We supply firms that build dental units, and two of them want a foot control for children's surgeries. It has to look like a friendly turtle, because the kids see it before they see the drill. With a shoe, without looking down, the dentist must be able to vary the air to the handpiece, puff chip air, switch spray water on and off, start the cup filler and bowl rinse, and move the chair's seat and backrest up and down. Let go and the air and the chair must stop. Metering the handpiece goes on for minutes, so no more than 6 N at the shoe; nothing else over 35 N.

The chair gives us 5.5 bar air and 24 V DC, 100 mA at most, and keeps the logic. A turbine draws about 50 litres of free air a minute. Everything runs through the builders' corrugated hose: 26 mm outside, 20 mm bore, a rib every 6.5 mm, holding two 6 x 4 tubes, two 4 x 2.5 tubes and a 5 mm eight-core cable. Keep it within 340 long without the hose, 250 wide and 240 high, and under 3 kg. People will shift it by hand or foot and sometimes lift it by the hose. It mustn't skate about on vinyl; reckon on a friction of 0.5. Somebody will step on it: 1,350 N for a minute, as IEC 60601-1 asks, and 200 N from a leaning foot on the handpiece control or on whatever you lift it by. It also needs IPX1 against drips.

We'll make about 500 a year. Aim for 280 euros each to make, and 20,000 euros of tooling for the whole thing. We're a small sheet metal and machining shop, and one fitter puts these together with hand tools.

**Design reasoning**

**What the foot asks for**

There are seven functions, but only one is held for minutes: metering the handpiece. The resting weight of a shoe is more than 6 N, so a light pedal pressed downward would open by itself. A sideways sweep avoids that, because the heel rests on the floor and the weight doesn't act along the motion. The turtle's head becomes the sweep control, and pressing the same head gives chip air. A cross on the crown moves the chair, and three fittings on the shoulders work cup, bowl and water.

A sensor here and a proportional valve in the chair would also meter air. It would add a costly valve and electronics that must work for the air to stop. A spring-returned air valve under the foot stops and vents by itself, so I use that.

**A long lever in a short turtle**

With its pivot in the middle of the shell, the head would sit 146 mm out, and a 32° sweep would cover 82 mm. Moving the pivot 35 mm back gives a 181 mm radius and a 101 mm sweep at the same overall length, so the foot gets finer control.

The lever is 6 mm S355 plate, 20 mm wide, on a bronze bush and an 8 mm stainless pin. An acetal cam on it pushes a roller 4 mm. The roller sits in a guided rod, so the valve stem gets no side load.

The return spring pulls with 8 N at rest and 18 N at full sweep. At full sweep, 18 N x 29 mm plus the valve's 25 N x 7 mm is 0.70 N·m, or 3.9 N at the middle of the head. At rest it is 2.1 N. Friction comes on top.

**Chip air from a head that moves**

A chip valve on the lever would flex its tubes at every sweep. Instead it stands still on the base. A screw in the head's arm presses a curved strip that is concentric with the pivot, so it finds the strip at every angle. The strip sits on the front of a steel rocker whose tail lifts the valve stem.

The head hinges 4.8° on a 3 mm dowel. The tail then rises 3.3 mm with the head straight and about 3.8 mm at the ends of the sweep. I estimate that the rocker's own bending takes 0.5 to 0.8 mm of this. The valve starts to open at 1.4 mm, so enough stroke is left. The press takes 17 to 19 N at the middle of the head and up to about 26 N at its rear edge, before friction.

The head overhangs the front feet. With 27 N of weight, 27 x 106 / 40 gives about 72 N on the head before the rear lifts. A heel under the head therefore stands 0.6 mm off the floor at full press and takes any heavier foot.

**One valve, used twice**

Both air functions use the same three-way block, which halves the number of different valve parts. It is a milled aluminium body with a stepped bore, two O-rings round the stem and two brass barrels. The stem's ground cone opens up to 3 mm² at 4 mm of travel. At 5.5 bar, choked flow through that is about 2.7 litres a second of free air, or 160 a minute, against the turbine's 50. The valve throttles and doesn't regulate, so the flow follows the supply pressure.

A 10 N spring returns each stem without help from the air. The water valve is fed from the drive valve's outlet, so spray runs only with the handpiece.

**Four chair movements under one shoe**

Four more buttons would crowd the dome with small targets. A 70 mm cross on a gimballed stick is one large target, and a cross-shaped gate lets it tilt 12° in one direction at a time. Four sealed microswitches stand round the stick. The trip point of a switch varies by about as much as the stick's reserve of travel, so each is set in slots with the stick against its gate. The centring spring asks 4 to 7 N on a lobe; the switches and friction add to that.

**Somebody steps on it**

On the cross, 1,350 N drives the stick to its gate, 27° from upright. The sideways part is 613 N. Over 28.5 mm and 49.5 mm³, plus 24 MPa of direct load, this gives about 380 MPa in the stick. A step on one lobe, 20 mm out, adds 1,350 x cos 27° x 20 / 49.5, or 490 MPa. Quenched and tempered 42CrMo4 would be near its yield at the sum of 870, and a bent stick could keep the chair moving. So the stick is 17-4PH stainless, aged to a yield of 1,170 MPa, a third above the sum; it stays 8 mm thick, as its collar and spring have no room for more. The bridge that carries the joystick over the lever has 11.5 N·m to take on each side. That is 190 MPa if its bends take it all, hence S355 at 2.5 mm.

On the shell, the load goes through four M4 screws into leg blocks on the base. With the foot to one side, two legs share it at 675 N each, or 77 MPa in a screw. The 3 mm S355 base ties the legs together so the dome can't spread. A 1.5 mm steel plate, spot welded under it before painting, adds 0.27 kg to keep the turtle in its place.

The handle is 3 mm hard-rolled 301 stainless. A 200 N foot in the middle of its round tip gives 200 x 129 / 42, or about 610 MPa, which would set a soft grade.

**What 500 a year and 20,000 euros allow**

An injection mould for a dome 220 mm wide would take more than the whole tooling budget. The shell is vacuum formed from 8 mm ABS over a raised tool, then routed and painted. The tool side is the inside, so the faces that meet the leg blocks come out exact. The wall thins to a mean of 5.2 mm; 6 mm sheet would leave 3.9 mm, with 78% more bending stress under a step. Valleys between the scutes stiffen it, and every fitting gets a flat seat.

Only the two small halves of the head are moulded, and only the cross needs a press tool. The base and the plate under it, the lever, rocker, brackets and bridge are laser cut, and bent where needed. Most of the rest is turned or milled, with bought buttons, switches, water valve and fittings.

**Hose, wires and drips**

Two acetal halves trap the hose, with a lip standing in one groove between ribs. Two aluminium columns pass through them to carry the handle, so its screws tighten on metal and not on plastic. The cable is clipped to a post, and its cores arch over the swing spring to a connector board with keyed plugs.

The crown opening has no seal. Drips fall past sealed switches and leave through slots in the base, and the board stands to one side under the closed dome.

**Putting it together and getting back in**

The fitter builds upward from the base: posts, pivot, rocker, lever, drive valve, joystick, board, chip valve, then hose and handle. The shell slides in under the handle 85 mm up, where its two tubes and one plug are connected, and is then lowered and held by four screws. The cross goes on last with one set screw. Two set screws turned from below adjust the chip air. Service is the reverse: take off the cross, undo four screws and lift the shell.

**Check against the brief**

- Size: met, at 304 long with the head straight, about 222 wide and 217 high.
- Mass: not shown yet, at an estimated 2.8 kg, which is close enough to 3 to need weighing before release.
- Handpiece effort: open, at 4.3 N before friction at the head's rear edge. The friction of valve, push rod and bush has to be worked out and measured against the 1.7 N left.
- Other efforts: met on paper for the head and the cross, the highest being chip air at about 26 N before friction. The bought buttons and water valve are to be tested.
- Cup and bowl by shoe: missed. Each button stands 0.3 mm above its bezel and travels 3 mm, so a flat sole can't push it in; both need raised caps. Finding the controls without looking is to be tried.
- Turbine air: met on paper; to be tested with the full hose.
- Letting go: to be tested. Springs shut and vent the air and open the chair contacts, but each stem's 10 N has yet to be set against the grip of its O-rings.
- Supply and hose: met, at about 30 mA and with all five lines in the hose.
- Lifting by the hose: to be tested. The 27 N hangs on a lip in one groove of soft PVC. If it slips, the block needs a second lip.
- Staying put: to be tested. I estimate that each kilogram holds 6.2 N times the friction at the head, so 2.8 x 6.2 x 0.5 gives 8.7 N; without the plate under the base it would be 7.8 N. A harder push against the end stop will turn it, and that stays open: the feet must stand further apart, or the buyers be asked what push to allow for.
- 1,350 N step: missed until the bridge and the gimbal's pins are worked out for a step on one lobe, as the stick is. The cross must change too: 6 mm past its holder's rim, 1,350 x cos 27° x 6 / 15.5 is about 470 MPa, and its 304 yields at about 210. It needs thicker lobes or a wider holder. After that it is to be tested, with a step on one lobe first. The weak spots are the corners of the shell's two slots, at about three quarters of the strength of ABS, and the bridge's bends and gate, which may yield locally.
- 200 N lean: to be tested. On paper the head takes it through its heel, and the handle's strip holds if it is ordered full hard, with a yield of about 965 MPa; the weak spot is the two column screws, which see up to about 1.6 kN each.
- IPX1: to be tested.
- Cost: not costed. The price of each and the tooling both have to be worked out before release. The formed shell, the shared valve and the laser-cut frame serve both figures.

In the model that follows, the bridge, the gimbal's pins and the cross are still sized for a step on the middle of the cross, and the cup and bowl buttons have no raised caps; all of these hold up its release.

design.py (build123d, millimetres) builds the pieces and their assembly, and ends with product, the parts list, where each made piece names the folder of its shop programs. Its other words: bodies: what moves as one, the first standing still; joins: how the copies of a body hold; joints: a tree, each at 0 in the pose drawn; stops: copies that meet at the end of a range; followers: pushed along until they touch; springs: their two ends; cables: drawn only; order: each copy with the way it comes from, and how far; show: about six seconds of the product at work; part_of: the larger machine; seat: steadied by a rider; carries: the load of its use; yearly: how many are made in a year; spec: the ratings, loads, sizes and flows of such a product; drives: what moves each axis. Part 1 of 3:

FILE: design.py
"""Turtle foot control of a children's dental unit: the head meters drive air and puffs chip air, the cross moves the chair."""

from functools import cache
from itertools import pairwise
from math import atan2, cos, degrees, dist, hypot, radians, sin, sqrt, tan

from build123d import *


UP = (Align.CENTER, Align.CENTER, Align.MIN)
DOWN = (Align.CENTER, Align.CENTER, Align.MAX)
AHEAD = (Align.MIN, Align.CENTER)
CLEAR = {2: 2.4, 3: 3.4, 4: 4.5}  # clearance holes by thread
PITCH = {2: 0.4, 3: 0.5, 4: 0.7, 5: 0.8}
WASHERS = {3: (3.2, 7, 0.5), 4: (4.3, 9, 0.8), 8: (8.4, 16, 1.6)}  # ISO 7089: bore, outside, thickness
CLIPS = {3.2: (7, 0.6), 7: (14, 0.9)}  # DIN 6799: outside, thickness
RUN = 0.04  # play of a running fit, taken off the shaft
LEAD_IN = 0.4  # chamfer at the mouth of a bore
DOWEL_D, DOWEL_SEAT, DOWEL_BORE = 3, 2.98, 3.05  # ISO 2338 m6 pin, the hole that it is pressed into, and the hole that turns on it
SETTING = 2  # length over which a slotted part can be set


def polar(r, angle):
    return r * cos(radians(angle)), r * sin(radians(angle))


def clip_groove(d):
    return CLIPS[d][1] + 0.05


def heading(azimuth, elevation=0):
    return Vector(*polar(cos(radians(elevation)), azimuth), sin(radians(elevation)))


# ---------------------------------------------------------------- sizes: shell
RIM_Z = 4
WALL = 5.2  # the mean of an 8 mm sheet draped over a raised tool, which leaves the inside exact and the crown thickest
PROUD = 1.3  # the part of the wall that lies outside the plain carapace, on which the seats are placed
INSIDE = WALL - PROUD
# Control rows of the carapace from the skirt to the crown: height; front, rear and half width of the dome; half length over the legs.
SHELL_ROWS = [(0, 106, 110, 110, 106), (12, 105, 109, 109, 105), (24, 104, 108, 108, 104), (32, 102, 107, 99, 93), (44, 99, 102, 89, 79),
              (60, 89, 89, 75, 63), (78, 71, 72, 59, 45), (94, 44, 51, 42, 28), (107, 18, 28, 22, 12)]
LEG_ASPECT, LEG_R = 0.87, 13  # the legs are the corners of a rounded rectangle: width over length, corner radius at the rim
# The scutes stand proud of a net of valleys, which stiffen the dome. The net's knots on one side: azimuth from the nose, elevation.
KNOTS = dict(crown=(0, 79), ridge=(64, 63), shoulder=(51, 40), brow=(24, 33), nose=(0, 35), cheek=(29, 10), fore=(64, 23), fore_hem=(66, 7), mid=(104, 19),
             mid_hem=(102, 7), flank=(110, 48), hind=(131, 18), hind_hem=(131, 7), hip=(150, 35), rump=(138, 52), back=(180, 61), tail=(180, 39))
VALLEYS = [("crown", "ridge", "shoulder", "brow", "nose"), ("brow", "cheek"), ("shoulder", "fore", "fore_hem"), ("fore", "mid", "hind", "hind_hem"),
           ("mid_hem", "mid", "flank", "ridge"), ("flank", "rump", "back"), ("rump", "hip", "hind"), ("hip", "tail")]
VALLEY_DEPTH, VALLEY_FLOOR, VALLEY_FLANK = 2, 2.5, 4.5
SWELL_AT, SWELL_R, SWELL = (93, 34, 31), 26, 4.5  # the front scute flares into a brow over the slot
SKIN_POINTS = 140  # sections of the loft, and points on each
MOUTH = [(61, 0), (57, 20), (50, 32.5)]  # half width and height of the front slot, from the floor up
MOUTH_X, MOUTH_R = 74, 6  # the slot is cut back to here; its corners
CLOVER_X, CLOVER_LENGTH, CLOVER_WIDTH = 15, 43, 18
BUTTON_AT, BUTTON_AZIMUTH, BUTTON_LEAN, BUTTON_HOLE = (47, 58.5, 64), 60, 47, 16.2
WATER_AT, WATER_AZIMUTH, WATER_LEAN, WATER_HOLE = (77, 36, 60), 38, 45, 12.2
LEG_SCREW_AT, LEG_LEAN = (91, 91.5, 11), 3
SEAL_T, SEAL_GAP = 1.5, 1.2  # rubber washers behind the shoulder fittings, free and squeezed
SEAT_RISE = PROUD + 0.1  # with paint, and the spread of the formed wall, under what bears on the outside
PANEL_GRIP = SEAT_RISE + INSIDE + SEAL_GAP


def seat(at, azimuth, lean, sx=1, sy=1):
    """A flat seat on the shell: z is its outward normal, x runs down the slope."""
    return Plane(*(Vector(v.X * sx, v.Y * sy, v.Z) for v in (Vector(at), heading(azimuth, -lean), heading(azimuth, 90 - lean))))


BUTTON_SEATS = [seat(BUTTON_AT, BUTTON_AZIMUTH, BUTTON_LEAN, sy=s) for s in (-1, 1)]
WATER_SEAT = seat(WATER_AT, WATER_AZIMUTH, WATER_LEAN)
LEG_SEATS = [seat(LEG_SCREW_AT, 90, 90 - LEG_LEAN, sx, sy) for sx in (1, -1) for sy in (-1, 1)]
CLIP_SEATS = [seat((52, 0, 88.8), 0, 30), *[seat((-19, 34, 96.7), 110, 34, sy=s) for s in (-1, 1)]]  # front, near and far; flat inside only
# Seat, radius of the flat, and blend; inside they are sized to keep the wall even.
OUTER_FLATS = [(s, 12, 8) for s in BUTTON_SEATS] + [(WATER_SEAT, 10, 8)] + [(s, 5.5, 7) for s in LEG_SEATS]
INNER_FLATS = OUTER_FLATS[:2] + [(WATER_SEAT, 9.5, 8.5)] + [(s, 7.5, 3.8) for s in LEG_SEATS] + [(s, 6.5, 5) for s in CLIP_SEATS]
SHELL_HOLES = [(s, BUTTON_HOLE) for s in BUTTON_SEATS] + [(WATER_SEAT, WATER_HOLE)] + [(s, CLEAR[4]) for s in LEG_SEATS]

# ---------------------------------------------------------------- sizes: base, hose entry and handle
FOOT_H = BASE_T = 3
DECK = FOOT_H + BASE_T
BASE_R, BASE_NOSE_R, BASE_X, BASE_Y = 102, 108, 96, 86
BLOCK_W, BLOCK_FROM, BLOCK_SCREW_Y, BLOCK_THREAD = 9, 60, (64, 73), 8.5  # square bars that take the shell's screws
BLOCK_PLAY, BLOCK_BEVEL = 0.15, 2  # the shell drops over the blocks, whose bevels clear the corners of its legs, and its screws draw them in
BLOCK_FACE = seat((0, LEG_SCREW_AT[1], LEG_SCREW_AT[2] - DECK), 90, 90 - LEG_LEAN).offset(-INSIDE - BLOCK_PLAY)
BLOCKS = [Location((sx * LEG_SCREW_AT[0], 0, DECK), (0, 0, 90 - 90 * sy)) for sx in (1, -1) for sy in (-1, 1)]
DRAIN_SIZE = (42, 11.5)  # too narrow for a finger
DRAINS = [*[(24, y, 0) for y in (-18, 0, 18)], *[(36, y, 0) for y in (-70, 70)], *[(-36, y, 0) for y in (-48, -30)], (-42, 60, 90),
          (-48, 27, 0), (-10, 73, 0), (0, 90, 0), (-11, 0, 90), (60, 0, 90), *[(79, y, 90) for y in (-26, 26)]]  # x, y and turn of each slot
FEET = [(x, s * y) for x, y in ((88, 78), (-88, 78), (100, 9)) for s in (1, -1)]  # the pair under the nose stands as far forward as the base goes
BALLAST_T, BALLAST_R, BALLAST_X, BALLAST_HEAD_HOLE = 1.5, 99, 91, 9  # the plate under the base ends short of the front feet, and clears the heads of the M4 screws
HOSE_D, HOSE_ROOT_D, HOSE_BORE, HOSE_PITCH, HOSE_Z, HOSE_RIBS = 26, 22, 20, 6.5, 27, 36
CLAMP_X, CLAMP_L, CLAMP_W, CLAMP_TOP = -109, 31, 76, 42.5
CLAMP_BORE, CLAMP_NECK, CLAMP_LIP = 25.7, 23.2, 1.5  # the bore pinches the ribs of the hose, and the lip stands in a groove
CLAMP_POCKET, CLAMP_FLOOR = (24, 9, 31, 3.5), 3  # lightening pockets in the parting face: length, width, y, corner radius
HANDLE_T, HANDLE_W, HANDLE_X = 3, 28, -99
HANDLE_BENDS, HANDLE_FLAT = [(77, 34), (95, 107)], 4  # angle and inside radius of the two rolled bends; the flat between them
HANDLE_TIP_L, HANDLE_TIP_D = 58, 43
HANDLE_SCREWS = [(-85, s * 20) for s in (-1, 1)]
COLUMN_D, COLUMN_L, COLUMN_THREAD = 9, CLAMP_TOP - DECK, 10  # two columns carry the handle through the plastic of the hose block
TAIL_GAP, TAIL_SLOT_X, TAIL_SLOT_R = 1.3, -78, 3.2
TAIL_SLOT = [(w / 2 + TAIL_GAP, z + TAIL_GAP) for w, z in ((CLAMP_W, -TAIL_GAP), (CLAMP_W, CLAMP_TOP), (HANDLE_W, CLAMP_TOP), (HANDLE_W, CLAMP_TOP + 6.6))]

# ---------------------------------------------------------------- sizes: rocker under the head
PIVOT_X, SWING = -35, 32
STRIP_R, STRIP_W, STRIP_T, STRIP_Y = 143, 7.5, 2, 49
STRIP_SCREWS, STRIP_SINK = [(PIVOT_X + x, y) for x, y in (polar(138.5, s * 18) for s in (-1, 1))], 4.5
ROCKER_X, ROCKER_Z, ROCKER_T, ROCKER_AXIS_Z, ROCKER_Y, ROCKER_TURN = 62, 9, 3, 20, 61, 3.8
ROCKER_TOP = ROCKER_Z + ROCKER_T
EAR_W, ROCKER_PIN_D, ROCKER_PIN_HEAD, ROCKER_PLAY = 14, 4, (7, 1.5), 0.6
YOKE_T = 2
YOKE_Y = ROCKER_Y + 2 * ROCKER_T + ROCKER_PLAY + YOKE_T  # outside of the yoke's ears
ROCKER_GRIP = YOKE_T + ROCKER_PLAY + ROCKER_T + 0.8  # head to clip
YOKE_SCREWS, YOKE_SCREW_ROOM = [(ROCKER_X + 1, s * 36) for s in (-1, 1)], 8
# The tail from its root to the tappet and back to the ear. In steel the rocker gives 0.5 to 0.8 under the valve's 25 N, of a stroke of 3.3 to 3.8.
TAIL_INNER, TAIL_OUTER, TAIL_END_R = [(55, -40), (53, -46), (49, -50)], [(44, -64), (52, -ROCKER_Y)], 5.5
ROCKER_NOTCH = [(55, -24), (73, -4), (73, 43), (66, 50), (55, 50)]  # lightens the side that the valve's load doesn't cross
# Two M4 set screws are turned from below. The rest screw in the base carries the tail, and sets the gap under the contact screw.
# The tappet screw in the tail then sets the chip valve: up until air flows, and two turns back.
TAPPET_L, TAPPET_OUT, TAPPET_KEY_HOLE, REST_AT = 6, 1.5, 8, (16, -57)

# ---------------------------------------------------------------- sizes: lever and head; r runs along the lever from its pivot
CONTACT_R, CONTACT_L, CONTACT_GAP = 136.5, 14, 0.2
ARM_W, ARM_T, ARM_FROM, ARM_TO = 16, 6, 78, 186
ARM_TOP = ROCKER_TOP + STRIP_T + CONTACT_GAP + CONTACT_L - WASHERS[4][2]
ARM_Z = ARM_TOP - ARM_T
TAIL_NUT_H, TAIL_R, TAIL_HOLE = 2, 85, 5.5  # the arm's tail rests on the locknut of its spring bolt
LEVER_T, LEVER_W, LEVER_NECK_R, TONGUE_W = 6, 20, 97, 9.6
LEVER_Z = ARM_Z - TAIL_NUT_H - LEVER_T
LEVER_TOP = LEVER_Z + LEVER_T
HINGE_R, HINGE_Z, PRESS = 108, LEVER_Z + LEVER_T / 2, 4.8
NOSE_R = HINGE_R + ((ARM_Z - HINGE_Z) / cos(radians(PRESS)) - LEVER_T / 2) / tan(radians(PRESS))  # the pressed arm lands on the lever's nose
CHEEK_L, CHEEK_UNDER, CHEEK_GAP = 12, 3.5, TONGUE_W + 0.4
HUB_R, LOBE_R = 13, 20
HOOK_AT, HOOK_HOLE, HOOK_W, HOOK_ELBOW = polar(32, -54), 4, 9, polar(9, 30)  # the side arm is cranked into the spring's loop
SPRING_AZIMUTH, HOOK_SLACK, LUG_PITCH, LUG_T, LUG_HOLE, SPACER_D, SPACER_L = 203, 0.25, 7.5, 2, 3, 7, 10  # the spring's far end
PIVOT_D, PIVOT_FLANGE, PIVOT_FLANGE_T, PIVOT_PILOT, PIVOT_THREAD_L = 8, 26, 5.6, 2.5, 9
PIVOT_SCREWS, PIVOT_WASHER = [(0, s * 9) for s in (-1, 1)], (4.3, 12, 1)  # ISO 7093 M4
BUSH_D, BUSH_FLANGE, BUSH_L, BUSH_PRESS, BUSH_BORE = 14, 18, 20, 0.04, 8.03  # the bore closes to 8 as the bush is pressed in
BUSH_Z = DECK + PIVOT_FLANGE_T
PIVOT_TOP = BUSH_Z + BUSH_L + 0.1  # the washer is screwed down on the pin's end, clear of the bush
POST_D, POST_H, POST_LIP, BUFFER_D, BUFFER_BORE, STOP_R = 10, 16, (11.5, 1), 15, 9.5, 88
STOP_POSTS = [(PIVOT_X + x, s * y) for s in (-1, 1) for x, y, _ in [Vector(STOP_R, (LEVER_W + BUFFER_D) / 2).rotate(Axis.Z, SWING / 2)]]
CLIP_POST = (-70, -30)
POSTS = [*STOP_POSTS, CLIP_POST]
HEAD_REAR, HEAD_CORNER, HEAD_NOSE, HEAD_REAR_W, HEAD_FRONT_W = 162, 195, 200, 41, 39
HEAD_DOME_R, HEAD_DOME_AT, HEAD_WALL, HEAD_DRAFT, SOLE_H = 40, (167, 0, -20.5), 2, 5, 5  # the dome's centre is measured from the seam
HEAD_GROOVES = [(202, 0, 18.5), (208, 0, 13), *[(170, s * 25.5, 15.5) for s in (-1, 1)]]  # centre and radius of each tread groove
GROOVE_W, GROOVE_DEPTH, HEAD_RIM_R = 3, 0.6, 165.5  # a fifth groove runs across the rear, and leaves a rim
BEAD_W, BEAD_H = 0.5, 0.8  # the bead round the seam
HEAD_SCREWS, HEAD_SCREW_D, HEAD_RIBS, HEAD_RIB_T, HEAD_ROOT_R = [(169, s * 4.5) for s in (-1, 1)], 2.2, (177, 184), 1.2, 0.6
HEEL_R, HEEL_D, HEEL_H = 179, 10, 9.7  # the sole's heel meets the floor 0.6 past the full press, so that a heavy foot can't tip the control

# ---------------------------------------------------------------- sizes: cam and air valves, all
CAM_T, CAM_LIFT, CAM_AZIMUTH, ROLLER_D, ROLLER_AT = 5, 4, 60, 8, 28  # roller centre from the pivot, at rest
CAM_E = CAM_LIFT / 2 / sin(radians(SWING / 2))  # the cam is an eccentric
CAM_R = hypot(ROLLER_AT + CAM_LIFT / 2, CAM_E * cos(radians(SWING / 2))) - ROLLER_D / 2
CAM_SPAN, CAM_HUB_R = 70, 10.5
CAM_SCREWS = [polar(15, CAM_AZIMUTH + s * 18) for s in (-1, 1)]
VALVE_Z = LEVER_TOP + CAM_T / 2
ROD_D, ROD_FROM, ROD_L, FORK_W, FORK_L = 12, 22, 24, CAM_T + 1.4, 11
ROLLER_W = FORK_W - 0.4
GUIDE_FROM, GUIDE_L, GUIDE_W, GUIDE_TOP, GUIDE_SCREW_Y = 30, 16, 28, 32.5, 10
VALVE_W, VALVE_L, VALVE_WALL, VALVE_EDGE = 20, 26, 5, 1
# The bore is stepped. The vent ring has a gland of its own, whose shoulder seats the first barrel; air presses the supply ring onto that barrel.
# The wider mouth lets the rings pass the ports untouched. They are squeezed 15% and 12%, and run in silicone grease.
VENT_RING, SUPPLY_RING = (3.8, 1.5), (3.8, 1.9)  # bore and cord
GLAND_D, GLAND_L, VALVE_BORE, VALVE_MOUTH, VALVE_CONE = 6.5, 1.8, 7.3, 7.8, (18.5, 30)  # the cone between bore and mouth: its wide end and its slope
RING_GAP, BARREL_L, BARREL_D, BARREL_BORE, BARREL_WAIST, BARREL_HOLE = 2.2, 8.5, 7.25, 4.6, (6.2, 4), 2.5
BARRELS = [VALVE_WALL + GLAND_L + k * (BARREL_L + RING_GAP) for k in (0, 1)]
RINGS = [VALVE_WALL + VENT_RING[1] / 2, BARRELS[0] + BARREL_L + SUPPLY_RING[1] / 2]
END_SEAL_D, END_SEAL_DEPTH = 13, 1.2  # seat of an O-ring 10 x 1.5
OUTLET_Z, INLET_Z, VENT_Z, VENT_D, PORT_DEPTH, PORT_DRILL = 11, 21, 3.5, 1.5, 5, 4.2  # M5 x 0.8 ports
STEM_GUIDE, VENT_ROOM = 3, 4.6  # length of the bore that guides the stem; the room behind it, which the vent opens
PORTS = [(OUTLET_Z, 0), (INLET_Z, 0), (OUTLET_Z, 90), (INLET_Z, 180)]  # place along the bore and angle: outlet, inlet, second outlet, second inlet
VALVE_SCREWS, VALVE_SCREW_DEPTH = [(7, -7), (-7, 7)], 8.5
STEM_D, STEM_OUT, STEM_END, STEM_CLIP = 4, 14, 21.2, 12
# The stem's waist is ground round and blended, so that no edge crosses a ring. With the rings relaxed into it, the vent shuts after 0.9 of travel;
# the supply opens at 1.4, and grows along the cone to 1.8 mm2 at 2.8 and 3 mm2 at 4.
WAIST, WAIST_ENDS, WAIST_R = [(2.6, 5.9), (2.6, 11.5), (3.45, 15)], (4, 15.7), 1.5  # diameter and place of each corner; where it meets the full stem
VALVE_AT = ROD_FROM + ROD_L + STEM_OUT  # front of the drive valve, from the pivot
BRACKET_T, BRACKET_OVER, BRACKET_SCREWS = 3, 12, [(53, s * 8) for s in (-1, 1)]
GUIDE_SCREWS = [(GUIDE_FROM + GUIDE_L / 2, s * GUIDE_SCREW_Y) for s in (-1, 1)]
CHIP_AT, CHIP_BRACKET_W, CHIP_WEB, CHIP_FOOT = (2, -57), 22, 13.2, 17  # valve axis; bracket width, axis to web, length of the foot
CHIP_SCREWS = [(s * 5.5, -CHIP_WEB - 2 * BRACKET_T - 10) for s in (-1, 1)]
BARB_L, AIR_BAR = 11, 5.5

# ---------------------------------------------------------------- sizes: joystick; heights run along the stick from its pivot
STICK_AT, STICK_LEAN, TILT = (11.5, 0, 87.5), 15, 12
CROSS_TOP, CROSS_T, CROSS_DOME_R, CROSS_TIP, CROSS_TIP_W, CROSS_ROOT_W = 33.5, 2, 95, 35, 15, 24
HOLDER_D, HOLDER_FROM = 17, 9
HOLDER_RIM_D, HOLDER_RIM, HOLDER_FLARE = 28, 1.5, 3  # the holder's domed top bears the cross, and its rim is welded to it
HOLDER_TO = CROSS_TOP - CROSS_DOME_R + sqrt((CROSS_DOME_R - CROSS_T) ** 2 - HOLDER_RIM_D**2 / 4)
SET_SCREW_Z, SET_SCREW_L, KEY_D, KEY_DEPTH = 17, 6, 3.1, 3  # the set screw enters a pocket in the stick, which keys the cross to the gate
STICK_TOP, STICK_STEP, STICK_END, STICK_D, STICK_LOW_D, BALL_D = 22, -30, -43, 8, 6, 12.8
# A step of 1350 N on the middle of the cross is 170 MPa in the pins' seats, 230 in the pins, 70 in the ring, and 380 in the stick, which lies in the end
# of the gate. On one lobe it is 870 in the stick.
GIMBAL_D, GIMBAL_BORE, GIMBAL_W = 23.8, 13, 8
GIMBAL_PIN_D, GIMBAL_PIN_L, GIMBAL_SEAT, GIMBAL_EYE, STICK_DOWEL_L = 4, 10, 3.98, 4.05, 22
BODY_D, BODY_HUB_D, BODY_BORE, BODY_MOUTH = 56, 36, 24, 14
BODY_UNDER, BODY_FLANGE_T, BODY_FLOOR, BODY_TOP = -9, 4, -6.5, 5
COLLAR_D, COLLAR_T, COLLAR_HUB_D, COLLAR_L, STICK_SEAT = 18, 3, 11.2, 14, -26  # longer than its rim's radius, it can't lock below a friction of 0.7
COLLAR_BORE, STICK_CLIP = STICK_D + 0.1, STICK_SEAT - WASHERS[8][2]
BRIDGE_TOP, BRIDGE_T, BRIDGE_L, BRIDGE_W = -37, 2.5, 58, 60
BRIDGE_FOOT_X, BRIDGE_FOOT_L, BRIDGE_ARCH_Z = (10, 36), 11.5, 38
BRIDGE_SIDE = BRIDGE_W / 2 + 2 * BRIDGE_T  # outside of its legs
BRIDGE_SCREWS = [(x, s * (BRIDGE_SIDE + BRIDGE_T + 6.5)) for x in (16, 30) for s in (-1, 1)]
GATE_W, GATE_L = 7, 2 * ((BRIDGE_T - BRIDGE_TOP) * tan(radians(TILT)) + STICK_LOW_D / 2 / cos(radians(TILT)))
PILLAR_D, PILLAR_L, PILLAR_THREAD, PILLARS = 8, BODY_UNDER - BRIDGE_TOP, 8, [polar(24, 90 * k - 57) for k in range(4)]
SWITCH_T, SWITCH_HOLES, SWITCH_HINGE, SWITCH_RISE = 6.4, (-4.75, 4.75), (-8.5, 7.9), 19.5  # sealed subminiature microswitch
# Each switch is set in its slots with the stick against the gate, and clamped by screws from below into a plate on its back.
SWITCH_AT = (18.8, -5.5)  # its lever stands at 13.6 and trips at 8.8 +-0.8; the stick takes it to 8.1
NUT_PLATE, NUT_PLATE_T = (15, 5.5), 2
SWITCH_PINS = (-8.1, -0.7, 8.1)  # common, normally open, normally closed
SWITCH_PLACES = [Rot(0, 0, 90 * k) * Location((*SWITCH_AT, BRIDGE_TOP), (0, 0, 90)) for k in range(4)]
SWITCH_SCREWS = [place * Pos(x, 0) for place in SWITCH_PLACES for x in SWITCH_HOLES]

# ---------------------------------------------------------------- sizes: shoulder fittings, board and springs
BUTTON_TRAVEL = WATER_TRAVEL = 3
WATER_CAP_D, WATER_CAP_T, WATER_NECK, WATER_STEM_TOP = 22, 3, (5, 4), 4.5
WATER_STUD, WATER_RELIEF = 5.5, (2.3, 1.5)  # M3
BOARD_AT, BOARD_SIZE, BOARD_T, STANDOFF_L = (-36, -72), (48, 24), 1.6, 8
BOARD_HOLES = [(sx * 20, sy * 8.5) for sx in (-1, 1) for sy in (-1, 1)]
BOARD_Z = FOOT_H + STANDOFF_L
SOCKETS, SOCKET_PITCH, PLUG_TOP = dict(J1=(-4, 5.5, 8), J2=(-7.5, -6, 5), J3=(8.5, -6, 4)), 2.5, 9.8  # JST XH: x, y, ways
CLIP_OFFSET, CABLE_D = 9, 5
CABLE_CLIP = Location((*CLIP_POST, DECK + POST_H), (0, 0, SPRING_AZIMUTH - 180))  # it holds the cable square to the swing spring
SHEATH_OUT, CORE_SPAN, CORE_RISE = 7, 12, 5.5  # the sheath ends behind the clip's middle; its cores arch over the spring, clear of the coils
LEAD_CLIP, LEAD_ROOM = (12, 8, 1.5), (9, 4.2)  # pad and opening of the clips that hold the shell's lines
SHELL_LIFT = 85  # the shell comes in under the handle at this height, with its lines unplugged
PUSH_IN_D, PUSH_IN_L, UNION_EYE, UNION_SCREW = 8, 16, 6.5, (-4, 44)  # push-in fittings for 4 mm tube; x and z of the union's screw
# The swing takes 2 to 5 N at the head; the control turns on the floor at 17 N times the friction, so it holds from a friction of 0.3.
# The press takes 20 to 25 N, and a lobe of the cross 10 to 14 N. A valve spring's 10 N returns its stem without air.
SPRINGS = dict(  # wire, outside, active coils, free length, fitted length
    swing=(1.25, 15, 16, 44, 58), head=(0.7, 8, 6, 21, 12), valve=(0.7, 6.5, 6, 17.5, STEM_CLIP), stick=(1.1, 14, 4, 22.5, BODY_UNDER - COLLAR_T - STICK_SEAT))

# ---------------------------------------------------------------- frames
PIVOT = Pos(PIVOT_X, 0, 0)
LEVER = PIVOT * Rot(0, 0, -SWING / 2)
DRIVE = PIVOT * Rot(0, 0, CAM_AZIMUTH)  # x runs along the push rod
DRIVE_VALVE = DRIVE * Plane((VALVE_AT, 0, VALVE_Z), (0, 1, 0), (1, 0, 0)).location
CHIP_VALVE = Location((*CHIP_AT, ROCKER_TOP + TAPPET_OUT + STEM_OUT), (0, 0, 180))
VALVES = [DRIVE_VALVE, CHIP_VALVE]
STICK = Location(STICK_AT, (0, STICK_LEAN, 0))
BOARD = Pos(*BOARD_AT, BOARD_Z)
WATER = WATER_SEAT.offset(SEAT_RISE).location
UNION = Pos(UNION_SCREW[0] + UNION_EYE, BRIDGE_SIDE + PUSH_IN_D / 2, UNION_SCREW[1] - UNION_EYE)
FLIP = Rot(180, 0, 0)


def at(frame, x=0, y=0, z=0):
    return (frame * Pos(x, y, z)).position


def way(frame, x=0, y=0, z=0):
    return (at(frame, x, y, z) - frame.position).normalized()


def port(z, angle):
    return Rot(0, 0, angle) * Location((VALVE_W / 2, 0, z), (0, 90, 0))


PULL, HOOK = heading(SPRING_AZIMUTH), at(LEVER, *HOOK_AT, HINGE_Z)
SWING_SPRING = Plane(HOOK + PULL * (HOOK_SLACK + SPRINGS["swing"][4]), (0, 0, 1), -PULL).location
SPRING_ANCHOR = tuple(SWING_SPRING.position + PULL * (HOOK_SLACK + LUG_PITCH))[:2]
BLOCK_SCREWS = [tuple(at(block, y=y))[:2] for block in BLOCKS for y in BLOCK_SCREW_Y]
BASE_TAPS = [SPRING_ANCHOR, *BLOCK_SCREWS, *YOKE_SCREWS, *BRIDGE_SCREWS, *[tuple(at(DRIVE, *p))[:2] for p in (*GUIDE_SCREWS, *BRACKET_SCREWS)],
             *[tuple(at(Pos(*CHIP_AT), *p))[:2] for p in CHIP_SCREWS]]  # M3
STANDOFF_D = 4.2  # self-clinching, M3
BASE_HOLES = [*POSTS, *HANDLE_SCREWS, *[(PIVOT_X + x, y) for x, y in PIVOT_SCREWS]]
STANDOFFS = [tuple(at(BOARD, *p))[:2] for p in BOARD_HOLES]


# ---------------------------------------------------------------- modelling helpers
def turned(*points):
    """The half section of a turned piece about z, from (diameter, height) corners."""
    return Face(Wire.make_polygon([(d / 2, 0, z) for d, z in points]))


def mirrored(half):
    """A closed outline from its corners on one side of the second axis."""
    return [*half, *[(-a, b) for a, b in reversed(half)]]


def allowance(angle, radius, t):
    """The length of flat sheet that a bend takes."""
    return radians(abs(angle)) * (radius + t * (0.38 if radius <= t else 0.43 if radius <= 3 * t else 0.5))


def fold(edge, width, t, angle, radius, bends=None):
    """Adds a bend to the open part and gives the plane of the flange beyond it. edge lies on the sheet's underside, with x pointing over the bend.
    With a list for bends the sheet stays flat, and the bend's line is noted there."""
    section = Face(Wire.make_polygon([edge.from_local_coords((0, y * width / 2, z)) for y, z in ((-1, 0), (1, 0), (1, t), (-1, t))]))
    if bends is not None:
        length = allowance(angle, radius, t)
        add(Solid.extrude(section, edge.x_dir * length))
        bends.append(([edge.from_local_coords((length / 2, s * width / 2, 0)) for s in (-1, 1)], angle, radius))
        return Plane(edge.origin + edge.x_dir * length, edge.x_dir, edge.z_dir)
    axis = Axis(edge.from_local_coords((0, 0, t + radius if angle > 0 else -radius)), edge.y_dir * (-1 if angle > 0 else 1))
    add(Solid.revolve(section, abs(angle), axis))
    origin, x, z = (v.rotate(Axis((0, 0, 0), axis.direction), abs(angle)) for v in (edge.origin - axis.position, edge.x_dir, edge.z_dir))
    return Plane(axis.position + origin, x, z)


def lead_in(d, *mouths):
    """Chamfers the mouths of the open part's bores of that diameter."""
    for mouth in mouths:
        chamfer([e for e in edges().filter_by(GeomType.CIRCLE) if abs(2 * e.radius - d) < 0.01 and (e.arc_center - Vector(mouth)).length < 0.01], LEAD_IN)


def further(plane, x, y=0, turn=0):
    """A plane in the same sheet, moved and turned."""
    return Plane(plane.from_local_coords((x, y, 0)), plane.x_dir * cos(radians(turn)) + plane.y_dir * sin(radians(turn)), plane.z_dir)


# ---------------------------------------------------------------- shell
def ease(t):
    t = min(max(t, 0), 1)
    return t * t * (3 - 2 * t)


def dot(a, b):
    return a[0] * b[0] + a[1] * b[1] + a[2] * b[2]


def shifted(p, way, by):
    return p[0] + way[0] * by, p[1] + way[1] * by, p[2] + way[2] * by


def shell_row(t):
    """The fair curve along the control rows: height, middle, half length and half width of the dome, half length over the legs."""
    rows = [(z, (front - rear) / 2, (front + rear) / 2, side, leg) for z, front, rear, side, leg in SHELL_ROWS]
    rows = [[2 * a - b for a, b in zip(*rows[:2])], *rows, *[(z, mid, -a, -b, -leg) for z, mid, a, b, leg in rows[:-3:-1]]]
    if t < 0:
        return [a + (b - a) * t for a, b in zip(rows[1], rows[2])]
    k, u = int(t), t % 1
    weights = (1 - u) ** 3, 3 * u**3 - 6 * u * u + 4, -3 * u**3 + 3 * u * u + 3 * u + 1, u**3
    return [sum(w * row[i] for w, row in zip(weights, rows[k:k + 4])) / 6 for i in range(5)]


def dome_point(u, v):
    """The plain carapace, from the crown at u = v = 0 to the floor at radius 1. Each level is an ellipse blended into the legs' rounded rectangle."""
    out = hypot(u, v)
    z, mid, a, b, leg = shell_row((len(SHELL_ROWS) - 0.5) * (1 - 0.75 * out - 0.25 * out**3))
    c, s, wide, blend = abs(u) / out, abs(v) / out, leg * LEG_ASPECT, b / 8
    corner = min(LEG_R + max(z, 0) ** 2 / 270, 0.7 * wide)
    cx, cy = leg - corner, wide - corner
    dome, along = 1 / hypot(c / a, s / b), cx * c + cy * s
    legs = leg / c if leg * s <= cy * c else wide / s if wide * c <= cx * s else along + sqrt(along**2 - cx**2 - cy**2 + corner**2)
    r = max(dome, legs) + blend / 6 * max(1 - abs(dome - legs) / blend, 0) ** 3
    return mid + r * u / out, r * v / out, z


@cache
def dome_net():
    """Rows of points on the plain carapace, each with its outward normal and its distance from the nearest valley."""
    arcs = []
    for run in VALLEYS:
        for a, b in pairwise(heading(*KNOTS[name]) for name in run):
            pole = a.cross(b).normalized()
            arcs.append([tuple(way) for way in (a, b, pole, pole.cross(a), b.cross(pole))])

    def spot(u, v):
        p = dome_point(u, v)
        a, b = (shifted(q, p, -1) for q in (dome_point(u + 1e-5, v), dome_point(u, v + 1e-5)))
        n = a[1] * b[2] - a[2] * b[1], a[2] * b[0] - a[0] * b[2], a[0] * b[1] - a[1] * b[0]
        q, r = (p[0], abs(p[1]), p[2]), hypot(*p)
        gap = min(abs(dot(q, pole)) if dot(q, after) > 0 < dot(q, before) else min(hypot(*shifted(q, end, -r)) for end in ends) for *ends, pole, after, before in arcs)
        return p, [w / hypot(*n) for w in n], gap

    steps = [1.04 * (2 * k / (SKIN_POINTS - 1) - 1) for k in range(SKIN_POINTS)]
    return [[spot(u, v) for v in steps] for u in steps]


@cache
def skin(inset):
    """The carapace with its valleys and flat seats, lofted through sections: the face so far inside the plain one, or outside it if negative."""
    seats = [(tuple(s.origin), tuple(s.z_dir), flat, blend) for s, flat, blend in (INNER_FLATS if inset > 0 else OUTER_FLATS)]

    def shaped(p, normal, gap):
        valley = (1 - ease((gap - VALLEY_FLOOR - 0.28 * inset) / VALLEY_FLANK)) * ease((p[2] - 11) / 12)
        brow = (1 - ease(dist((p[0], abs(p[1]), p[2]), SWELL_AT) / SWELL_R)) * ease((p[2] - 20) / 10)
        q = shifted(p, normal, SWELL * brow - VALLEY_DEPTH * valley - inset)
        for at, way, flat, blend in seats:
            q = shifted(q, way, -(dot(shifted(q, at, -1), way) + inset) * (1 - ease((dist(p, at) - flat) / blend)))
        return q

    sections = [Wire(Edge.make_spline([shaped(*spot) for spot in row], parameters=list(range(SKIN_POINTS)))) for row in dome_net()]
    return Shell.make_loft(sections).face()


def under(face, above):
    """The solid between that face of the carapace and the level below it."""
    with BuildPart() as block:
        with Locations((0, 0, above)):
            Box(300, 300, 150, align=(Align.CENTER, Align.CENTER, Align.MIN))
        split(bisect_by=face, keep=Keep.BOTH)
    return min(block.solids(), key=lambda solid: len(solid.faces()))


def slot_outline(half, plane, radius):
    """A slot that is open toward the floor, with round top corners."""
    with BuildSketch(plane) as slot:
        Polygon(*mirrored(half), align=None)
        fillet([v for v in slot.vertices() if v.Y > RIM_Z], radius)
    return slot.sketch


def clover_outline(plane=Plane.XY):
    with BuildSketch(plane) as clover:
        with Locations((CLOVER_X, 0)):
            for turn in (0, 90):
                SlotOverall(CLOVER_LENGTH, CLOVER_WIDTH, rotation=turn)
        fillet(clover.vertices().sort_by_distance((CLOVER_X, 0))[:4], 3)
    return clover.sketch


def make_shell():
    outside, room = under(skin(-PROUD), RIM_Z), under(skin(INSIDE), RIM_Z - 2)
    with BuildPart() as openings:
        extrude(slot_outline(MOUTH, Plane.YZ.offset(MOUTH_X), MOUTH_R), 45)
        extrude(slot_outline(TAIL_SLOT, Plane.YZ.offset(TAIL_SLOT_X), TAIL_SLOT_R), -45)
        extrude(clover_outline(Plane.XY.offset(STICK_AT[2] - 5)), 30)
        for place, d in SHELL_HOLES:
            with Locations(place.location):
                Cylinder(d / 2, 4 * WALL)
    with BuildPart() as shell:
        add(outside)
        add(room, mode=Mode.SUBTRACT)
        add(openings.part, mode=Mode.SUBTRACT)
    return shell.part


# ---------------------------------------------------------------- base, hose entry and handle
def make_base_plate():
    with BuildPart() as base:
        with BuildSketch():
            Circle(BASE_NOSE_R)
            Rectangle(2 * BASE_NOSE_R, 2 * MOUTH[-1][0], align=AHEAD, mode=Mode.INTERSECT)
            Circle(BASE_R)
            RectangleRounded(2 * BASE_X, 2 * BASE_Y, 3)
            with Locations((CLAMP_X, 0)):
                RectangleRounded(CLAMP_L, CLAMP_W, 3, align=AHEAD)
            with Locations([Location((x, y), turn) for x, y, turn in DRAINS]):
                SlotOverall(*DRAIN_SIZE, mode=Mode.SUBTRACT)
            for spots, d in ((BASE_HOLES, CLEAR[4]), (BASE_TAPS, 3), ([REST_AT], 4), (STANDOFFS, STANDOFF_D), ([CHIP_AT], TAPPET_KEY_HOLE), ([(PIVOT_X, 0)], PIVOT_D)):
                with Locations(spots):
                    Circle(d / 2, mode=Mode.SUBTRACT)
        extrude(amount=BASE_T)
        lead_in(PIVOT_D, (PIVOT_X, 0, BASE_T))
    return base.part


def make_ballast_plate():
    """Lies under the base for its weight. It leaves the drains open, and clears the screws, the standoffs and the keys of the set screws."""
    with BuildPart() as ballast:
        with BuildSketch():
            Circle(BALLAST_R)
            with Locations((BALLAST_X, 0)):
                Rectangle(2 * BALLAST_R, 2 * BALLAST_R, align=(Align.MAX, Align.CENTER), mode=Mode.INTERSECT)
            with Locations([Location((x, y), turn) for x, y, turn in DRAINS]):
                SlotOverall(*DRAIN_SIZE, mode=Mode.SUBTRACT)
            for spots, d in ((BASE_HOLES, BALLAST_HEAD_HOLE), (BASE_TAPS, CLEAR[4]), ([*STANDOFFS, REST_AT], 6), ([CHIP_AT], TAPPET_KEY_HOLE)):
                with Locations(spots):
                    Circle(d / 2, mode=Mode.SUBTRACT)
        extrude(amount=-BALLAST_T)
    return ballast.part


def make_leg_block():
    """Its end leans as the shell's leg does. The origin is on the deck, in the middle of the product's width."""
    with BuildPart() as block:
        with Locations((0, BLOCK_FROM)):
            Box(BLOCK_W, BASE_Y, BLOCK_W, align=(Align.CENTER, Align.MIN, Align.MIN))
        split(bisect_by=BLOCK_FACE, keep=Keep.BOTTOM)
        sides = block.faces().sort_by(Axis.Y)[-1].edges().sort_by(Axis.X)
        chamfer([sides[0], sides[-1]], BLOCK_BEVEL)
        with Locations(BLOCK_FACE.location):
            Cylinder(2, BLOCK_THREAD, align=DOWN, mode=Mode.SUBTRACT)
            Cylinder((4 - PITCH[4]) / 2, BLOCK_THREAD + 3 * PITCH[4], align=DOWN, mode=Mode.SUBTRACT)
        with Locations([(0, y) for y in BLOCK_SCREW_Y]):
            Cylinder(CLEAR[3] / 2, BLOCK_W, align=UP, mode=Mode.SUBTRACT)
    return block.part


def clamp_half(height, side):
    """Half of the block that traps the hose's ribs. The origin is on the hose's axis, in the rear face; side is 1 above the parting, -1 below."""
    with BuildPart() as half:
        with BuildSketch():
            Rectangle(CLAMP_L, CLAMP_W, align=AHEAD)
        extrude(amount=side * height)
        with BuildSketch(Plane.YZ):
            Circle(CLAMP_NECK / 2)
        extrude(amount=CLAMP_LIP, mode=Mode.SUBTRACT)
        with BuildSketch(Plane.YZ.offset(CLAMP_LIP)):
            Circle(CLAMP_BORE / 2)
        extrude(amount=CLAMP_L, mode=Mode.SUBTRACT)
        with BuildSketch():
            with Locations([(CLAMP_L / 2, s * CLAMP_POCKET[2]) for s in (-1, 1)]):
                RectangleRounded(*CLAMP_POCKET[:2], CLAMP_POCKET[3])
        extrude(amount=side * (height - CLAMP_FLOOR), mode=Mode.SUBTRACT)
        with Locations([(x - CLAMP_X, y) for x, y in HANDLE_SCREWS]):
            Cylinder(COLUMN_D / 2 + 0.1, 2 * height, mode=Mode.SUBTRACT)
    return half.part


def make_hose_saddle():
    return clamp_half(HOSE_Z - DECK, -1)


def make_hose_cap():
    return clamp_half(CLAMP_TOP - HOSE_Z, 1)


HOSE_PATH = Spline((24, 0, 0), (8, 0, 0), (-8, 0, 0), (-40, 2, 1), (-90, 4.5, 2), (-150, 5, 2), (-225, 4, 1.5), tangents=[(-1, 0, 0), (-1, -0.02, -0.01)])


def hose_plane(pitches):
    """Square to the hose, so many rib pitches from its end; the third groove lies in the lip of the block."""
    t = ((HOSE_PATH @ 0).X - CLAMP_LIP / 2 + (pitches - 3) * HOSE_PITCH) / HOSE_PATH.length
    return Plane(HOSE_PATH @ t, (HOSE_PATH % t).cross(Vector(0, 1, 0)), HOSE_PATH % t)


def make_hose():
    # only the first stretch of the 2 m hose to the chair
    rib = [(0, HOSE_ROOT_D), (0.16, HOSE_ROOT_D + 1), (0.3, HOSE_D - 0.8), (0.5, HOSE_D), (0.7, HOSE_D - 0.8), (0.84, HOSE_ROOT_D + 1)]
    wall = [Wire.make_circle(d / 2, hose_plane(k + along)) for k in range(HOSE_RIBS) for along, d in rib]
    bore = [Wire.make_circle(HOSE_BORE / 2, hose_plane(k - 0.3)) for k in range(0, HOSE_RIBS + 2, 2)]
    with BuildPart() as hose:
        add(Solid.make_loft(wall))
        add(Solid.make_loft(bore), mode=Mode.SUBTRACT)
    return hose.part


def make_handle(bends=None):
    bar = HANDLE_SCREWS[0][0] - HANDLE_X
    with BuildPart() as handle:
        with BuildSketch() as foot:
            Rectangle(bar, HANDLE_W, align=AHEAD)
            with Locations((bar, 0)):
                SlotCenterToCenter(2 * HANDLE_SCREWS[1][1], 13, rotation=90)
            with Locations([(bar, y) for _, y in HANDLE_SCREWS]):
                Circle(CLEAR[4] / 2, mode=Mode.SUBTRACT)
        extrude(amount=HANDLE_T)
        rise = fold(Plane((0, 0, 0), (-1, 0, 0), (0, 0, 1)), HANDLE_W, HANDLE_T, *HANDLE_BENDS[0], bends)
        with BuildSketch(rise):
            Rectangle(HANDLE_FLAT, HANDLE_W, align=AHEAD)
        extrude(amount=HANDLE_T)
        grip = fold(further(rise, HANDLE_FLAT), HANDLE_W, HANDLE_T, *HANDLE_BENDS[1], bends)
        with BuildSketch(grip) as tip:
            Rectangle(HANDLE_TIP_L - HANDLE_TIP_D / 2, HANDLE_W, align=AHEAD)
            with Locations((HANDLE_TIP_L - HANDLE_TIP_D / 2, 0)):
                Circle(HANDLE_TIP_D / 2)
            fillet(tip.vertices().group_by(Axis.X)[1], 8)
        extrude(amount=HANDLE_T)
    return handle.part


def tapped_column(d, length, thread, depth):
    """Drilled right through, and tapped from both ends."""
    core = thread - PITCH[thread]
    with BuildPart() as column:
        revolve(turned((thread, 0), (d, 0), (d, length), (thread, length), (thread, length - depth), (core, length - depth), (core, depth), (thread, depth)))
    return column.part


def make_handle_column():
    return tapped_column(COLUMN_D, COLUMN_L, 4, COLUMN_THREAD)


def make_post():
    """Stop post, whose lip keeps the buffer on, and seat of the cable clip; tapped M4 right through."""
    lip, under = POST_LIP[0], POST_H - POST_LIP[1]
    with BuildPart() as post:
        revolve(turned((4, 0), (POST_D - 1, 0), (POST_D, 0.5), (POST_D, under), (lip, under), (lip, POST_H), (4, POST_H)))
    return post.part


# ---------------------------------------------------------------- lever and head
def make_pivot_pin():
    top, d = PIVOT_TOP - DECK, PIVOT_D - RUN
    with BuildPart() as pin:
        revolve(turned((0, -PIVOT_PILOT), (d - 1, -PIVOT_PILOT), (d, 0.5 - PIVOT_PILOT), (d, 0), (PIVOT_FLANGE, 0), (PIVOT_FLANGE, PIVOT_FLANGE_T),
                       (d, PIVOT_FLANGE_T), (d, top - 0.3), (d - 0.6, top), (0, top)))
        with Locations((0, 0, top)):
            Cylinder(2, PIVOT_THREAD_L, align=DOWN, mode=Mode.SUBTRACT)
            Cylinder((4 - PITCH[4]) / 2, PIVOT_THREAD_L + 3 * PITCH[4], align=DOWN, mode=Mode.SUBTRACT)
        with Locations(PIVOT_SCREWS):
            Cylinder(2, PIVOT_FLANGE_T, align=UP, mode=Mode.SUBTRACT)
    return pin.part


def make_bush():
    d, flange = BUSH_D + BUSH_PRESS, LEVER_Z - BUSH_Z
    with BuildPart() as bush:
        revolve(turned((BUSH_BORE, 0), (BUSH_FLANGE, 0), (BUSH_FLANGE, flange), (d, flange), (d, flange + LEVER_T), (BUSH_D - 0.2, flange + LEVER_T + 0.5),
                       (BUSH_D - 0.2, BUSH_L - 0.5), (BUSH_D - 1.2, BUSH_L), (BUSH_BORE, BUSH_L)))
        lead_in(BUSH_BORE, (0, 0, 0), (0, 0, BUSH_L))
    return bush.part


def make_lever():
    with BuildPart() as lever:
        with BuildSketch():
            Circle(LOBE_R)
            Polygon((0, 0), polar(3 * LOBE_R, 0), polar(3 * LOBE_R, CAM_AZIMUTH + CAM_SPAN / 2), align=None, mode=Mode.INTERSECT)
            Circle(HUB_R)
            Rectangle(LEVER_NECK_R, LEVER_W, align=AHEAD)
            Rectangle(NOSE_R, TONGUE_W, align=AHEAD)
            for a, b in pairwise((Vector(), Vector(HOOK_AT) + Vector(HOOK_ELBOW), Vector(HOOK_AT))):
                SlotCenterPoint((a + b) / 2, b, HOOK_W)
            Circle(BUSH_D / 2, mode=Mode.SUBTRACT)
            with Locations(CAM_SCREWS):
                Circle(1.5, mode=Mode.SUBTRACT)
            with Locations((TAIL_R, 0)):
                Circle(2, mode=Mode.SUBTRACT)
            with Locations(HOOK_AT):
                Circle(HOOK_HOLE / 2, mode=Mode.SUBTRACT)
        extrude(amount=LEVER_T)
        lead_in(BUSH_D, (0, 0, 0))
        with Locations(Location((HINGE_R, 0, LEVER_T / 2), (90, 0, 0))):
            Cylinder(DOWEL_SEAT / 2, LEVER_W, mode=Mode.SUBTRACT)
    return lever.part


def make_spring_lug():
    """Reaches from its screw into the loop of the swing spring."""
    with BuildPart() as lug:
        with BuildSketch():
            SlotCenterPoint((LUG_PITCH / 2, 0), (LUG_PITCH, 0), HOOK_W)
            Circle(CLEAR[3] / 2, mode=Mode.SUBTRACT)
            with Locations((LUG_PITCH, 0)):
                Circle(LUG_HOLE / 2, mode=Mode.SUBTRACT)
        extrude(amount=LUG_T)
    return lug.part


def make_cam():
    with BuildPart() as cam:
        with BuildSketch() as outline:
            with Locations(polar(CAM_E, CAM_AZIMUTH - 90)):
                Circle(CAM_R)
            Polygon((0, 0), *[polar(3 * CAM_R, CAM_AZIMUTH + s * CAM_SPAN / 2) for s in (-1, 1)], align=None, mode=Mode.INTERSECT)
            Circle(CAM_HUB_R)
            fillet(outline.vertices().sort_by_distance((0, 0))[:2], 3.5)
            fillet(outline.vertices().sort_by_distance((0, 0))[-2:], 1.5)
            Circle(BUSH_D / 2, mode=Mode.SUBTRACT)
            with Locations(CAM_SCREWS):
                Circle(CLEAR[3] / 2, mode=Mode.SUBTRACT)
        extrude(amount=CAM_T)
    return cam.part


ARM_HOLES = [(TAIL_R - 0.5, 0, TAIL_HOLE), *[(r, y, CLEAR[2]) for r, y in HEAD_SCREWS]]


def make_head_arm():
    """The origin is on the axis of the lever's pivot, level with the arm's underside."""
    axis = HINGE_Z - ARM_Z
    with BuildPart() as arm:
        with BuildSketch():
            with Locations((ARM_FROM, 0)):
                Rectangle(ARM_TO - ARM_FROM, ARM_W, align=AHEAD)
            for r, y, d in [*ARM_HOLES, (CONTACT_R, 0, 4)]:
                with Locations((r, y)):
                    Circle(d / 2, mode=Mode.SUBTRACT)
        extrude(amount=ARM_T)
        with BuildSketch():
            with Locations((HINGE_R, 0)):
                Rectangle(CHEEK_L, ARM_W)
                Rectangle(CHEEK_L, CHEEK_GAP, mode=Mode.SUBTRACT)
        extrude(amount=axis - CHEEK_UNDER)
        with Locations(Location((HINGE_R, 0, axis), (90, 0, 0))):
            Cylinder(DOWEL_BORE / 2, ARM_W, mode=Mode.SUBTRACT)
    return arm.part


def head_plan(inset=0):
    """The head's outline at its seam."""
    rear, front = HEAD_REAR_W / 2, HEAD_FRONT_W / 2
    with BuildSketch() as plan:
        with BuildLine():
            Polyline((HEAD_CORNER, front), (HEAD_REAR, rear), (HEAD_REAR, -rear), (HEAD_CORNER, -front))
            ThreePointArc((HEAD_CORNER, -front), (HEAD_NOSE, 0), (HEAD_CORNER, front))
        make_face()
        if inset:
            offset(amount=-inset, kind=Kind.INTERSECTION)
        fillet(plan.vertices().group_by(Axis.X)[0], 5.5 - inset)
        fillet(plan.vertices().group_by(Axis.X)[-1], 3 - inset)
    return plan.sketch


def head_dome(inset=0):
    with BuildPart() as dome:
        extrude(head_plan(inset), HEAD_DOME_R / 2, dir=(0, 0, 1), taper=HEAD_DRAFT - 1)
        with Locations(HEAD_DOME_AT):
            Sphere(HEAD_DOME_R - inset, rotation=(0, 90, 0), mode=Mode.INTERSECT)
    return dome.part


def head_cap_outside():
    with BuildPart() as grooves:
        for x, y, r in [*HEAD_GROOVES, (0, 0, HEAD_RIM_R + GROOVE_W / 2)]:
            with BuildSketch():
                with Locations((x, y)):
                    Circle(r + GROOVE_W / 2)
                    Circle(r - GROOVE_W / 2, mode=Mode.SUBTRACT)
            extrude(amount=HEAD_DOME_R)
        Cylinder(HEAD_RIM_R, HEAD_DOME_R, align=UP, mode=Mode.SUBTRACT)
        with Locations(HEAD_DOME_AT):
            Sphere(HEAD_DOME_R - GROOVE_DEPTH, rotation=(0, 90, 0), mode=Mode.SUBTRACT)
    with BuildPart() as bead:
        extrude(head_plan(-BEAD_W), BEAD_H, dir=(0, 0, 1))
        fillet(bead.edges().group_by(Axis.Z)[-1], 0.8 * BEAD_W)
    with BuildPart() as outside:
        add(head_dome())
        add(grooves.part, mode=Mode.SUBTRACT)
        add(bead.part)
    return outside.part


def head_cap_room():
    """The hollow of the cap, round its bosses and the ribs that bear on the arm, with the notch for the arm."""
    hollow = head_dome(HEAD_WALL)
    with BuildPart() as room:
        add(hollow)
        with BuildSketch(Plane.XY.offset(ARM_T)):
            with Locations(HEAD_SCREWS):
                Circle(HEAD_SCREW_D)
            with Locations([(r, 0) for r in HEAD_RIBS]):
                SlotOverall(ARM_W + 8, HEAD_RIB_T, rotation=90)
        extrude(amount=12, taper=-0.5, mode=Mode.SUBTRACT)
        fillet(room.faces().filter_by(GeomType.SPHERE).edges(), HEAD_ROOT_R)
        with BuildSketch(Plane.XY.offset(ARM_T)):
            with Locations(HEAD_SCREWS):
                Circle(0.41 * HEAD_SCREW_D)
        extrude(amount=12, taper=0.5)
        add(hollow, mode=Mode.INTERSECT)
        with BuildSketch():
            with Locations((HEAD_REAR + 1, 0)):
                Rectangle(8, ARM_W + 0.6)
        extrude(amount=ARM_T + 0.15, taper=1)
    return room.part


def make_head_cap():
    outside, room = head_cap_outside(), head_cap_room()
    with BuildPart() as cap:
        add(outside)
        add(room, mode=Mode.SUBTRACT)
    return cap.part

def head_sole_outside():
    with BuildPart() as outside:
        extrude(head_plan(0.3), SOLE_H, dir=(0, 0, -1), taper=HEAD_DRAFT)
        fillet(outside.faces().sort_by(Axis.Z)[0].edges(), 2.5)
        with BuildSketch(Plane.XY.offset(-HEAD_WALL)):
            with Locations((HEAD_SCREWS[0][0], 0)):
                SlotCenterToCenter(2 * HEAD_SCREWS[1][1], 6.2, rotation=90)
        extrude(amount=-SOLE_H, taper=-1, mode=Mode.SUBTRACT)
        fillet(outside.faces().filter_by(Axis.Z).sort_by(Axis.Z)[1].edges(), HEAD_ROOT_R)
        with Locations(HEAD_SCREWS):
            Cylinder(CLEAR[2] / 2, HEAD_WALL, align=DOWN, mode=Mode.SUBTRACT)
        with BuildSketch(Plane.XY.offset(-SOLE_H)):
            with Locations((HEEL_R, 0)):
                Circle(HEEL_D / 2)
        extrude(amount=-HEEL_H, taper=HEAD_DRAFT)
        fillet(outside.edges(Select.LAST).filter_by(GeomType.CIRCLE), 1.5)
    return outside.part


def head_sole_room():
    """The hollow of the sole and its heel, round the screws' boss and the rib that leads the arm's load into the heel."""
    with BuildPart() as room:
        extrude(head_plan(HEAD_WALL + 0.3), SOLE_H - HEAD_WALL, dir=(0, 0, -1), taper=HEAD_DRAFT)
        with BuildSketch(Plane.XY.offset(HEAD_WALL - SOLE_H)):
            with Locations((HEEL_R, 0)):
                Circle(HEEL_D / 2 - HEAD_WALL)
        extrude(amount=-HEEL_H, taper=HEAD_DRAFT)
        with BuildSketch():
            with Locations((HEAD_SCREWS[0][0], 0)):
                SlotCenterToCenter(2 * HEAD_SCREWS[1][1], 9.8, rotation=90)
            with Locations((HEEL_R, 0)):
                Rectangle(HEAD_RIB_T, HEAD_REAR_W)
        extrude(amount=-SOLE_H - HEEL_H, taper=-0.5, mode=Mode.SUBTRACT)
        floors = room.faces().filter_by(Axis.Z).filter_by_position(Axis.Z, -SOLE_H - HEEL_H, -1)
        fillet(floors.edges(), HEAD_ROOT_R)
    return room.part


def make_head_sole():
    outside, room = head_sole_outside(), head_sole_room()
    with BuildPart() as sole:
        add(outside)
        add(room, mode=Mode.SUBTRACT)
    return sole.part


# ---------------------------------------------------------------- rocker
def ear(plane, height, t):
    """An ear with rounded corners, whose pin's centre lies so far along the plane."""
    with BuildSketch(plane) as outline:
        Rectangle(height + EAR_W / 2 - 1, EAR_W, align=AHEAD)
        fillet(outline.vertices().group_by(Axis.X)[-1], 5)
    extrude(outline.sketch, t, dir=plane.z_dir)


def make_rocker(bends=None):
    """The origin is under the middle of the product, on the rocker's underside."""
    rear, front, (x, y) = ROCKER_X - EAR_W / 2, ROCKER_X + EAR_W / 2, CHIP_AT
    side = ROCKER_Y - 3  # the ears' bends stand clear of the plate
    with BuildPart() as rocker:
        with BuildSketch():
            Polygon((rear, -side), (front + 4, -side), (STRIP_R, -34), (STRIP_R, 34), (front + 4, side), (rear, side), align=None)
            with Locations((PIVOT_X, 0)):
                Circle(STRIP_R - 0.5, mode=Mode.INTERSECT)
            Polygon(*TAIL_INNER, (x, y + TAIL_END_R), (x, y - TAIL_END_R), *TAIL_OUTER, (rear, -ROCKER_Y), align=None)
            with Locations(CHIP_AT):
                Circle(TAIL_END_R)
                Circle(2, mode=Mode.SUBTRACT)
            with Locations((ROCKER_X, 0)):
                Rectangle(EAR_W, 2 * ROCKER_Y)
            Polygon(*ROCKER_NOTCH, align=None, mode=Mode.SUBTRACT)
            with Locations(YOKE_SCREWS[0]):
                Circle(YOKE_SCREW_ROOM / 2, mode=Mode.SUBTRACT)
        extrude(amount=ROCKER_T)
        with Locations(FLIP):
            with Locations(STRIP_SCREWS):
                CounterSinkHole(CLEAR[2] / 2, STRIP_SINK / 2, counter_sink_angle=90)
        for s in (-1, 1):
            ear(fold(Plane((ROCKER_X, s * ROCKER_Y, 0), (0, s, 0), (0, 0, 1)), EAR_W, ROCKER_T, 90, ROCKER_T, bends), ROCKER_AXIS_Z - ROCKER_Z - 2 * ROCKER_T, ROCKER_T)
        if bends is None:
            with Locations(Location((ROCKER_X, 0, ROCKER_AXIS_Z - ROCKER_Z), (90, 0, 0))):
                Cylinder(ROCKER_PIN_D / 2, 2 * YOKE_Y, mode=Mode.SUBTRACT)
    return rocker.part


def make_curved_strip():
    with BuildPart() as strip:
        with BuildSketch():
            with Locations((PIVOT_X, 0)):
                Circle(STRIP_R)
                Circle(STRIP_R - STRIP_W, mode=Mode.SUBTRACT)
            Rectangle(STRIP_R, 2 * STRIP_Y, align=AHEAD, mode=Mode.INTERSECT)
            with Locations(STRIP_SCREWS):
                Circle(1, mode=Mode.SUBTRACT)
        extrude(amount=STRIP_T)
    return strip.part


def make_rocker_yoke(bends=None):
    root = YOKE_Y - 2 * YOKE_T
    with BuildPart() as yoke:
        with BuildSketch():
            Rectangle(EAR_W, 2 * root)
            with Locations([(x - ROCKER_X, y) for x, y in YOKE_SCREWS]):
                Circle(CLEAR[3] / 2, mode=Mode.SUBTRACT)
        extrude(amount=YOKE_T)
        for s in (-1, 1):
            ear(fold(Plane((0, s * root, 0), (0, s, 0), (0, 0, 1)), EAR_W, YOKE_T, 90, YOKE_T, bends), ROCKER_AXIS_Z - DECK - 2 * YOKE_T, YOKE_T)
        if bends is None:
            with Locations(Location((0, 0, ROCKER_AXIS_Z - DECK), (90, 0, 0))):
                Cylinder(ROCKER_PIN_D / 2, 2 * YOKE_Y, mode=Mode.SUBTRACT)
    return yoke.part


def make_rocker_pin():
    d, (head, high), groove = ROCKER_PIN_D - RUN, ROCKER_PIN_HEAD, ROCKER_GRIP + clip_groove(3.2)
    with BuildPart() as pin:
        revolve(turned((0, -high), (head, -high), (head, 0), (d, 0), (d, ROCKER_GRIP), (3.2, ROCKER_GRIP), (3.2, groove), (d, groove),
                       (d, groove + 1.2), (d - 0.6, groove + 1.5), (0, groove + 1.5)))
    return pin.part


# ---------------------------------------------------------------- air valves
def make_valve_body():
    """Three-way valve block. The bore runs along z from the face that the stem enters."""
    with BuildPart() as body:
        Box(VALVE_W, VALVE_W, VALVE_L, align=UP)
        chamfer(body.edges().filter_by(Axis.Z), VALVE_EDGE)
        floor, shoulder, (cone, slope) = VALVE_L - END_SEAL_DEPTH, BARRELS[0], VALVE_CONE
        revolve(turned((0, 0), (STEM_D, 0), (STEM_D, STEM_GUIDE), (VENT_ROOM, STEM_GUIDE), (VENT_ROOM, VALVE_WALL), (GLAND_D, VALVE_WALL), (GLAND_D, shoulder),
                       (VALVE_BORE, shoulder), (VALVE_BORE, cone - (VALVE_MOUTH - VALVE_BORE) / 2 / tan(radians(slope))), (VALVE_MOUTH, cone), (VALVE_MOUTH, floor),
                       (END_SEAL_D, floor), (END_SEAL_D, VALVE_L), (0, VALVE_L)), mode=Mode.SUBTRACT)
        lead_in(STEM_D, (0, 0, 0))
        lead_in(VALVE_MOUTH, (0, 0, floor))
        with Locations([port(*p) for p in PORTS]):
            Cylinder(PORT_DRILL / 2, VALVE_W / 2 - 2.5, align=DOWN, mode=Mode.SUBTRACT)
            Cylinder(2.5, PORT_DEPTH, align=DOWN, mode=Mode.SUBTRACT)
        with Locations(port(VENT_Z, 0)):
            Cylinder(VENT_D / 2, VALVE_W / 2, align=DOWN, mode=Mode.SUBTRACT)
        with Locations([(x, y, VALVE_L) for x, y in VALVE_SCREWS]):
            Cylinder(1.5, VALVE_SCREW_DEPTH, align=DOWN, mode=Mode.SUBTRACT)
            Cylinder(1.25, VALVE_SCREW_DEPTH + 1.5, align=DOWN, mode=Mode.SUBTRACT)
    return body.part
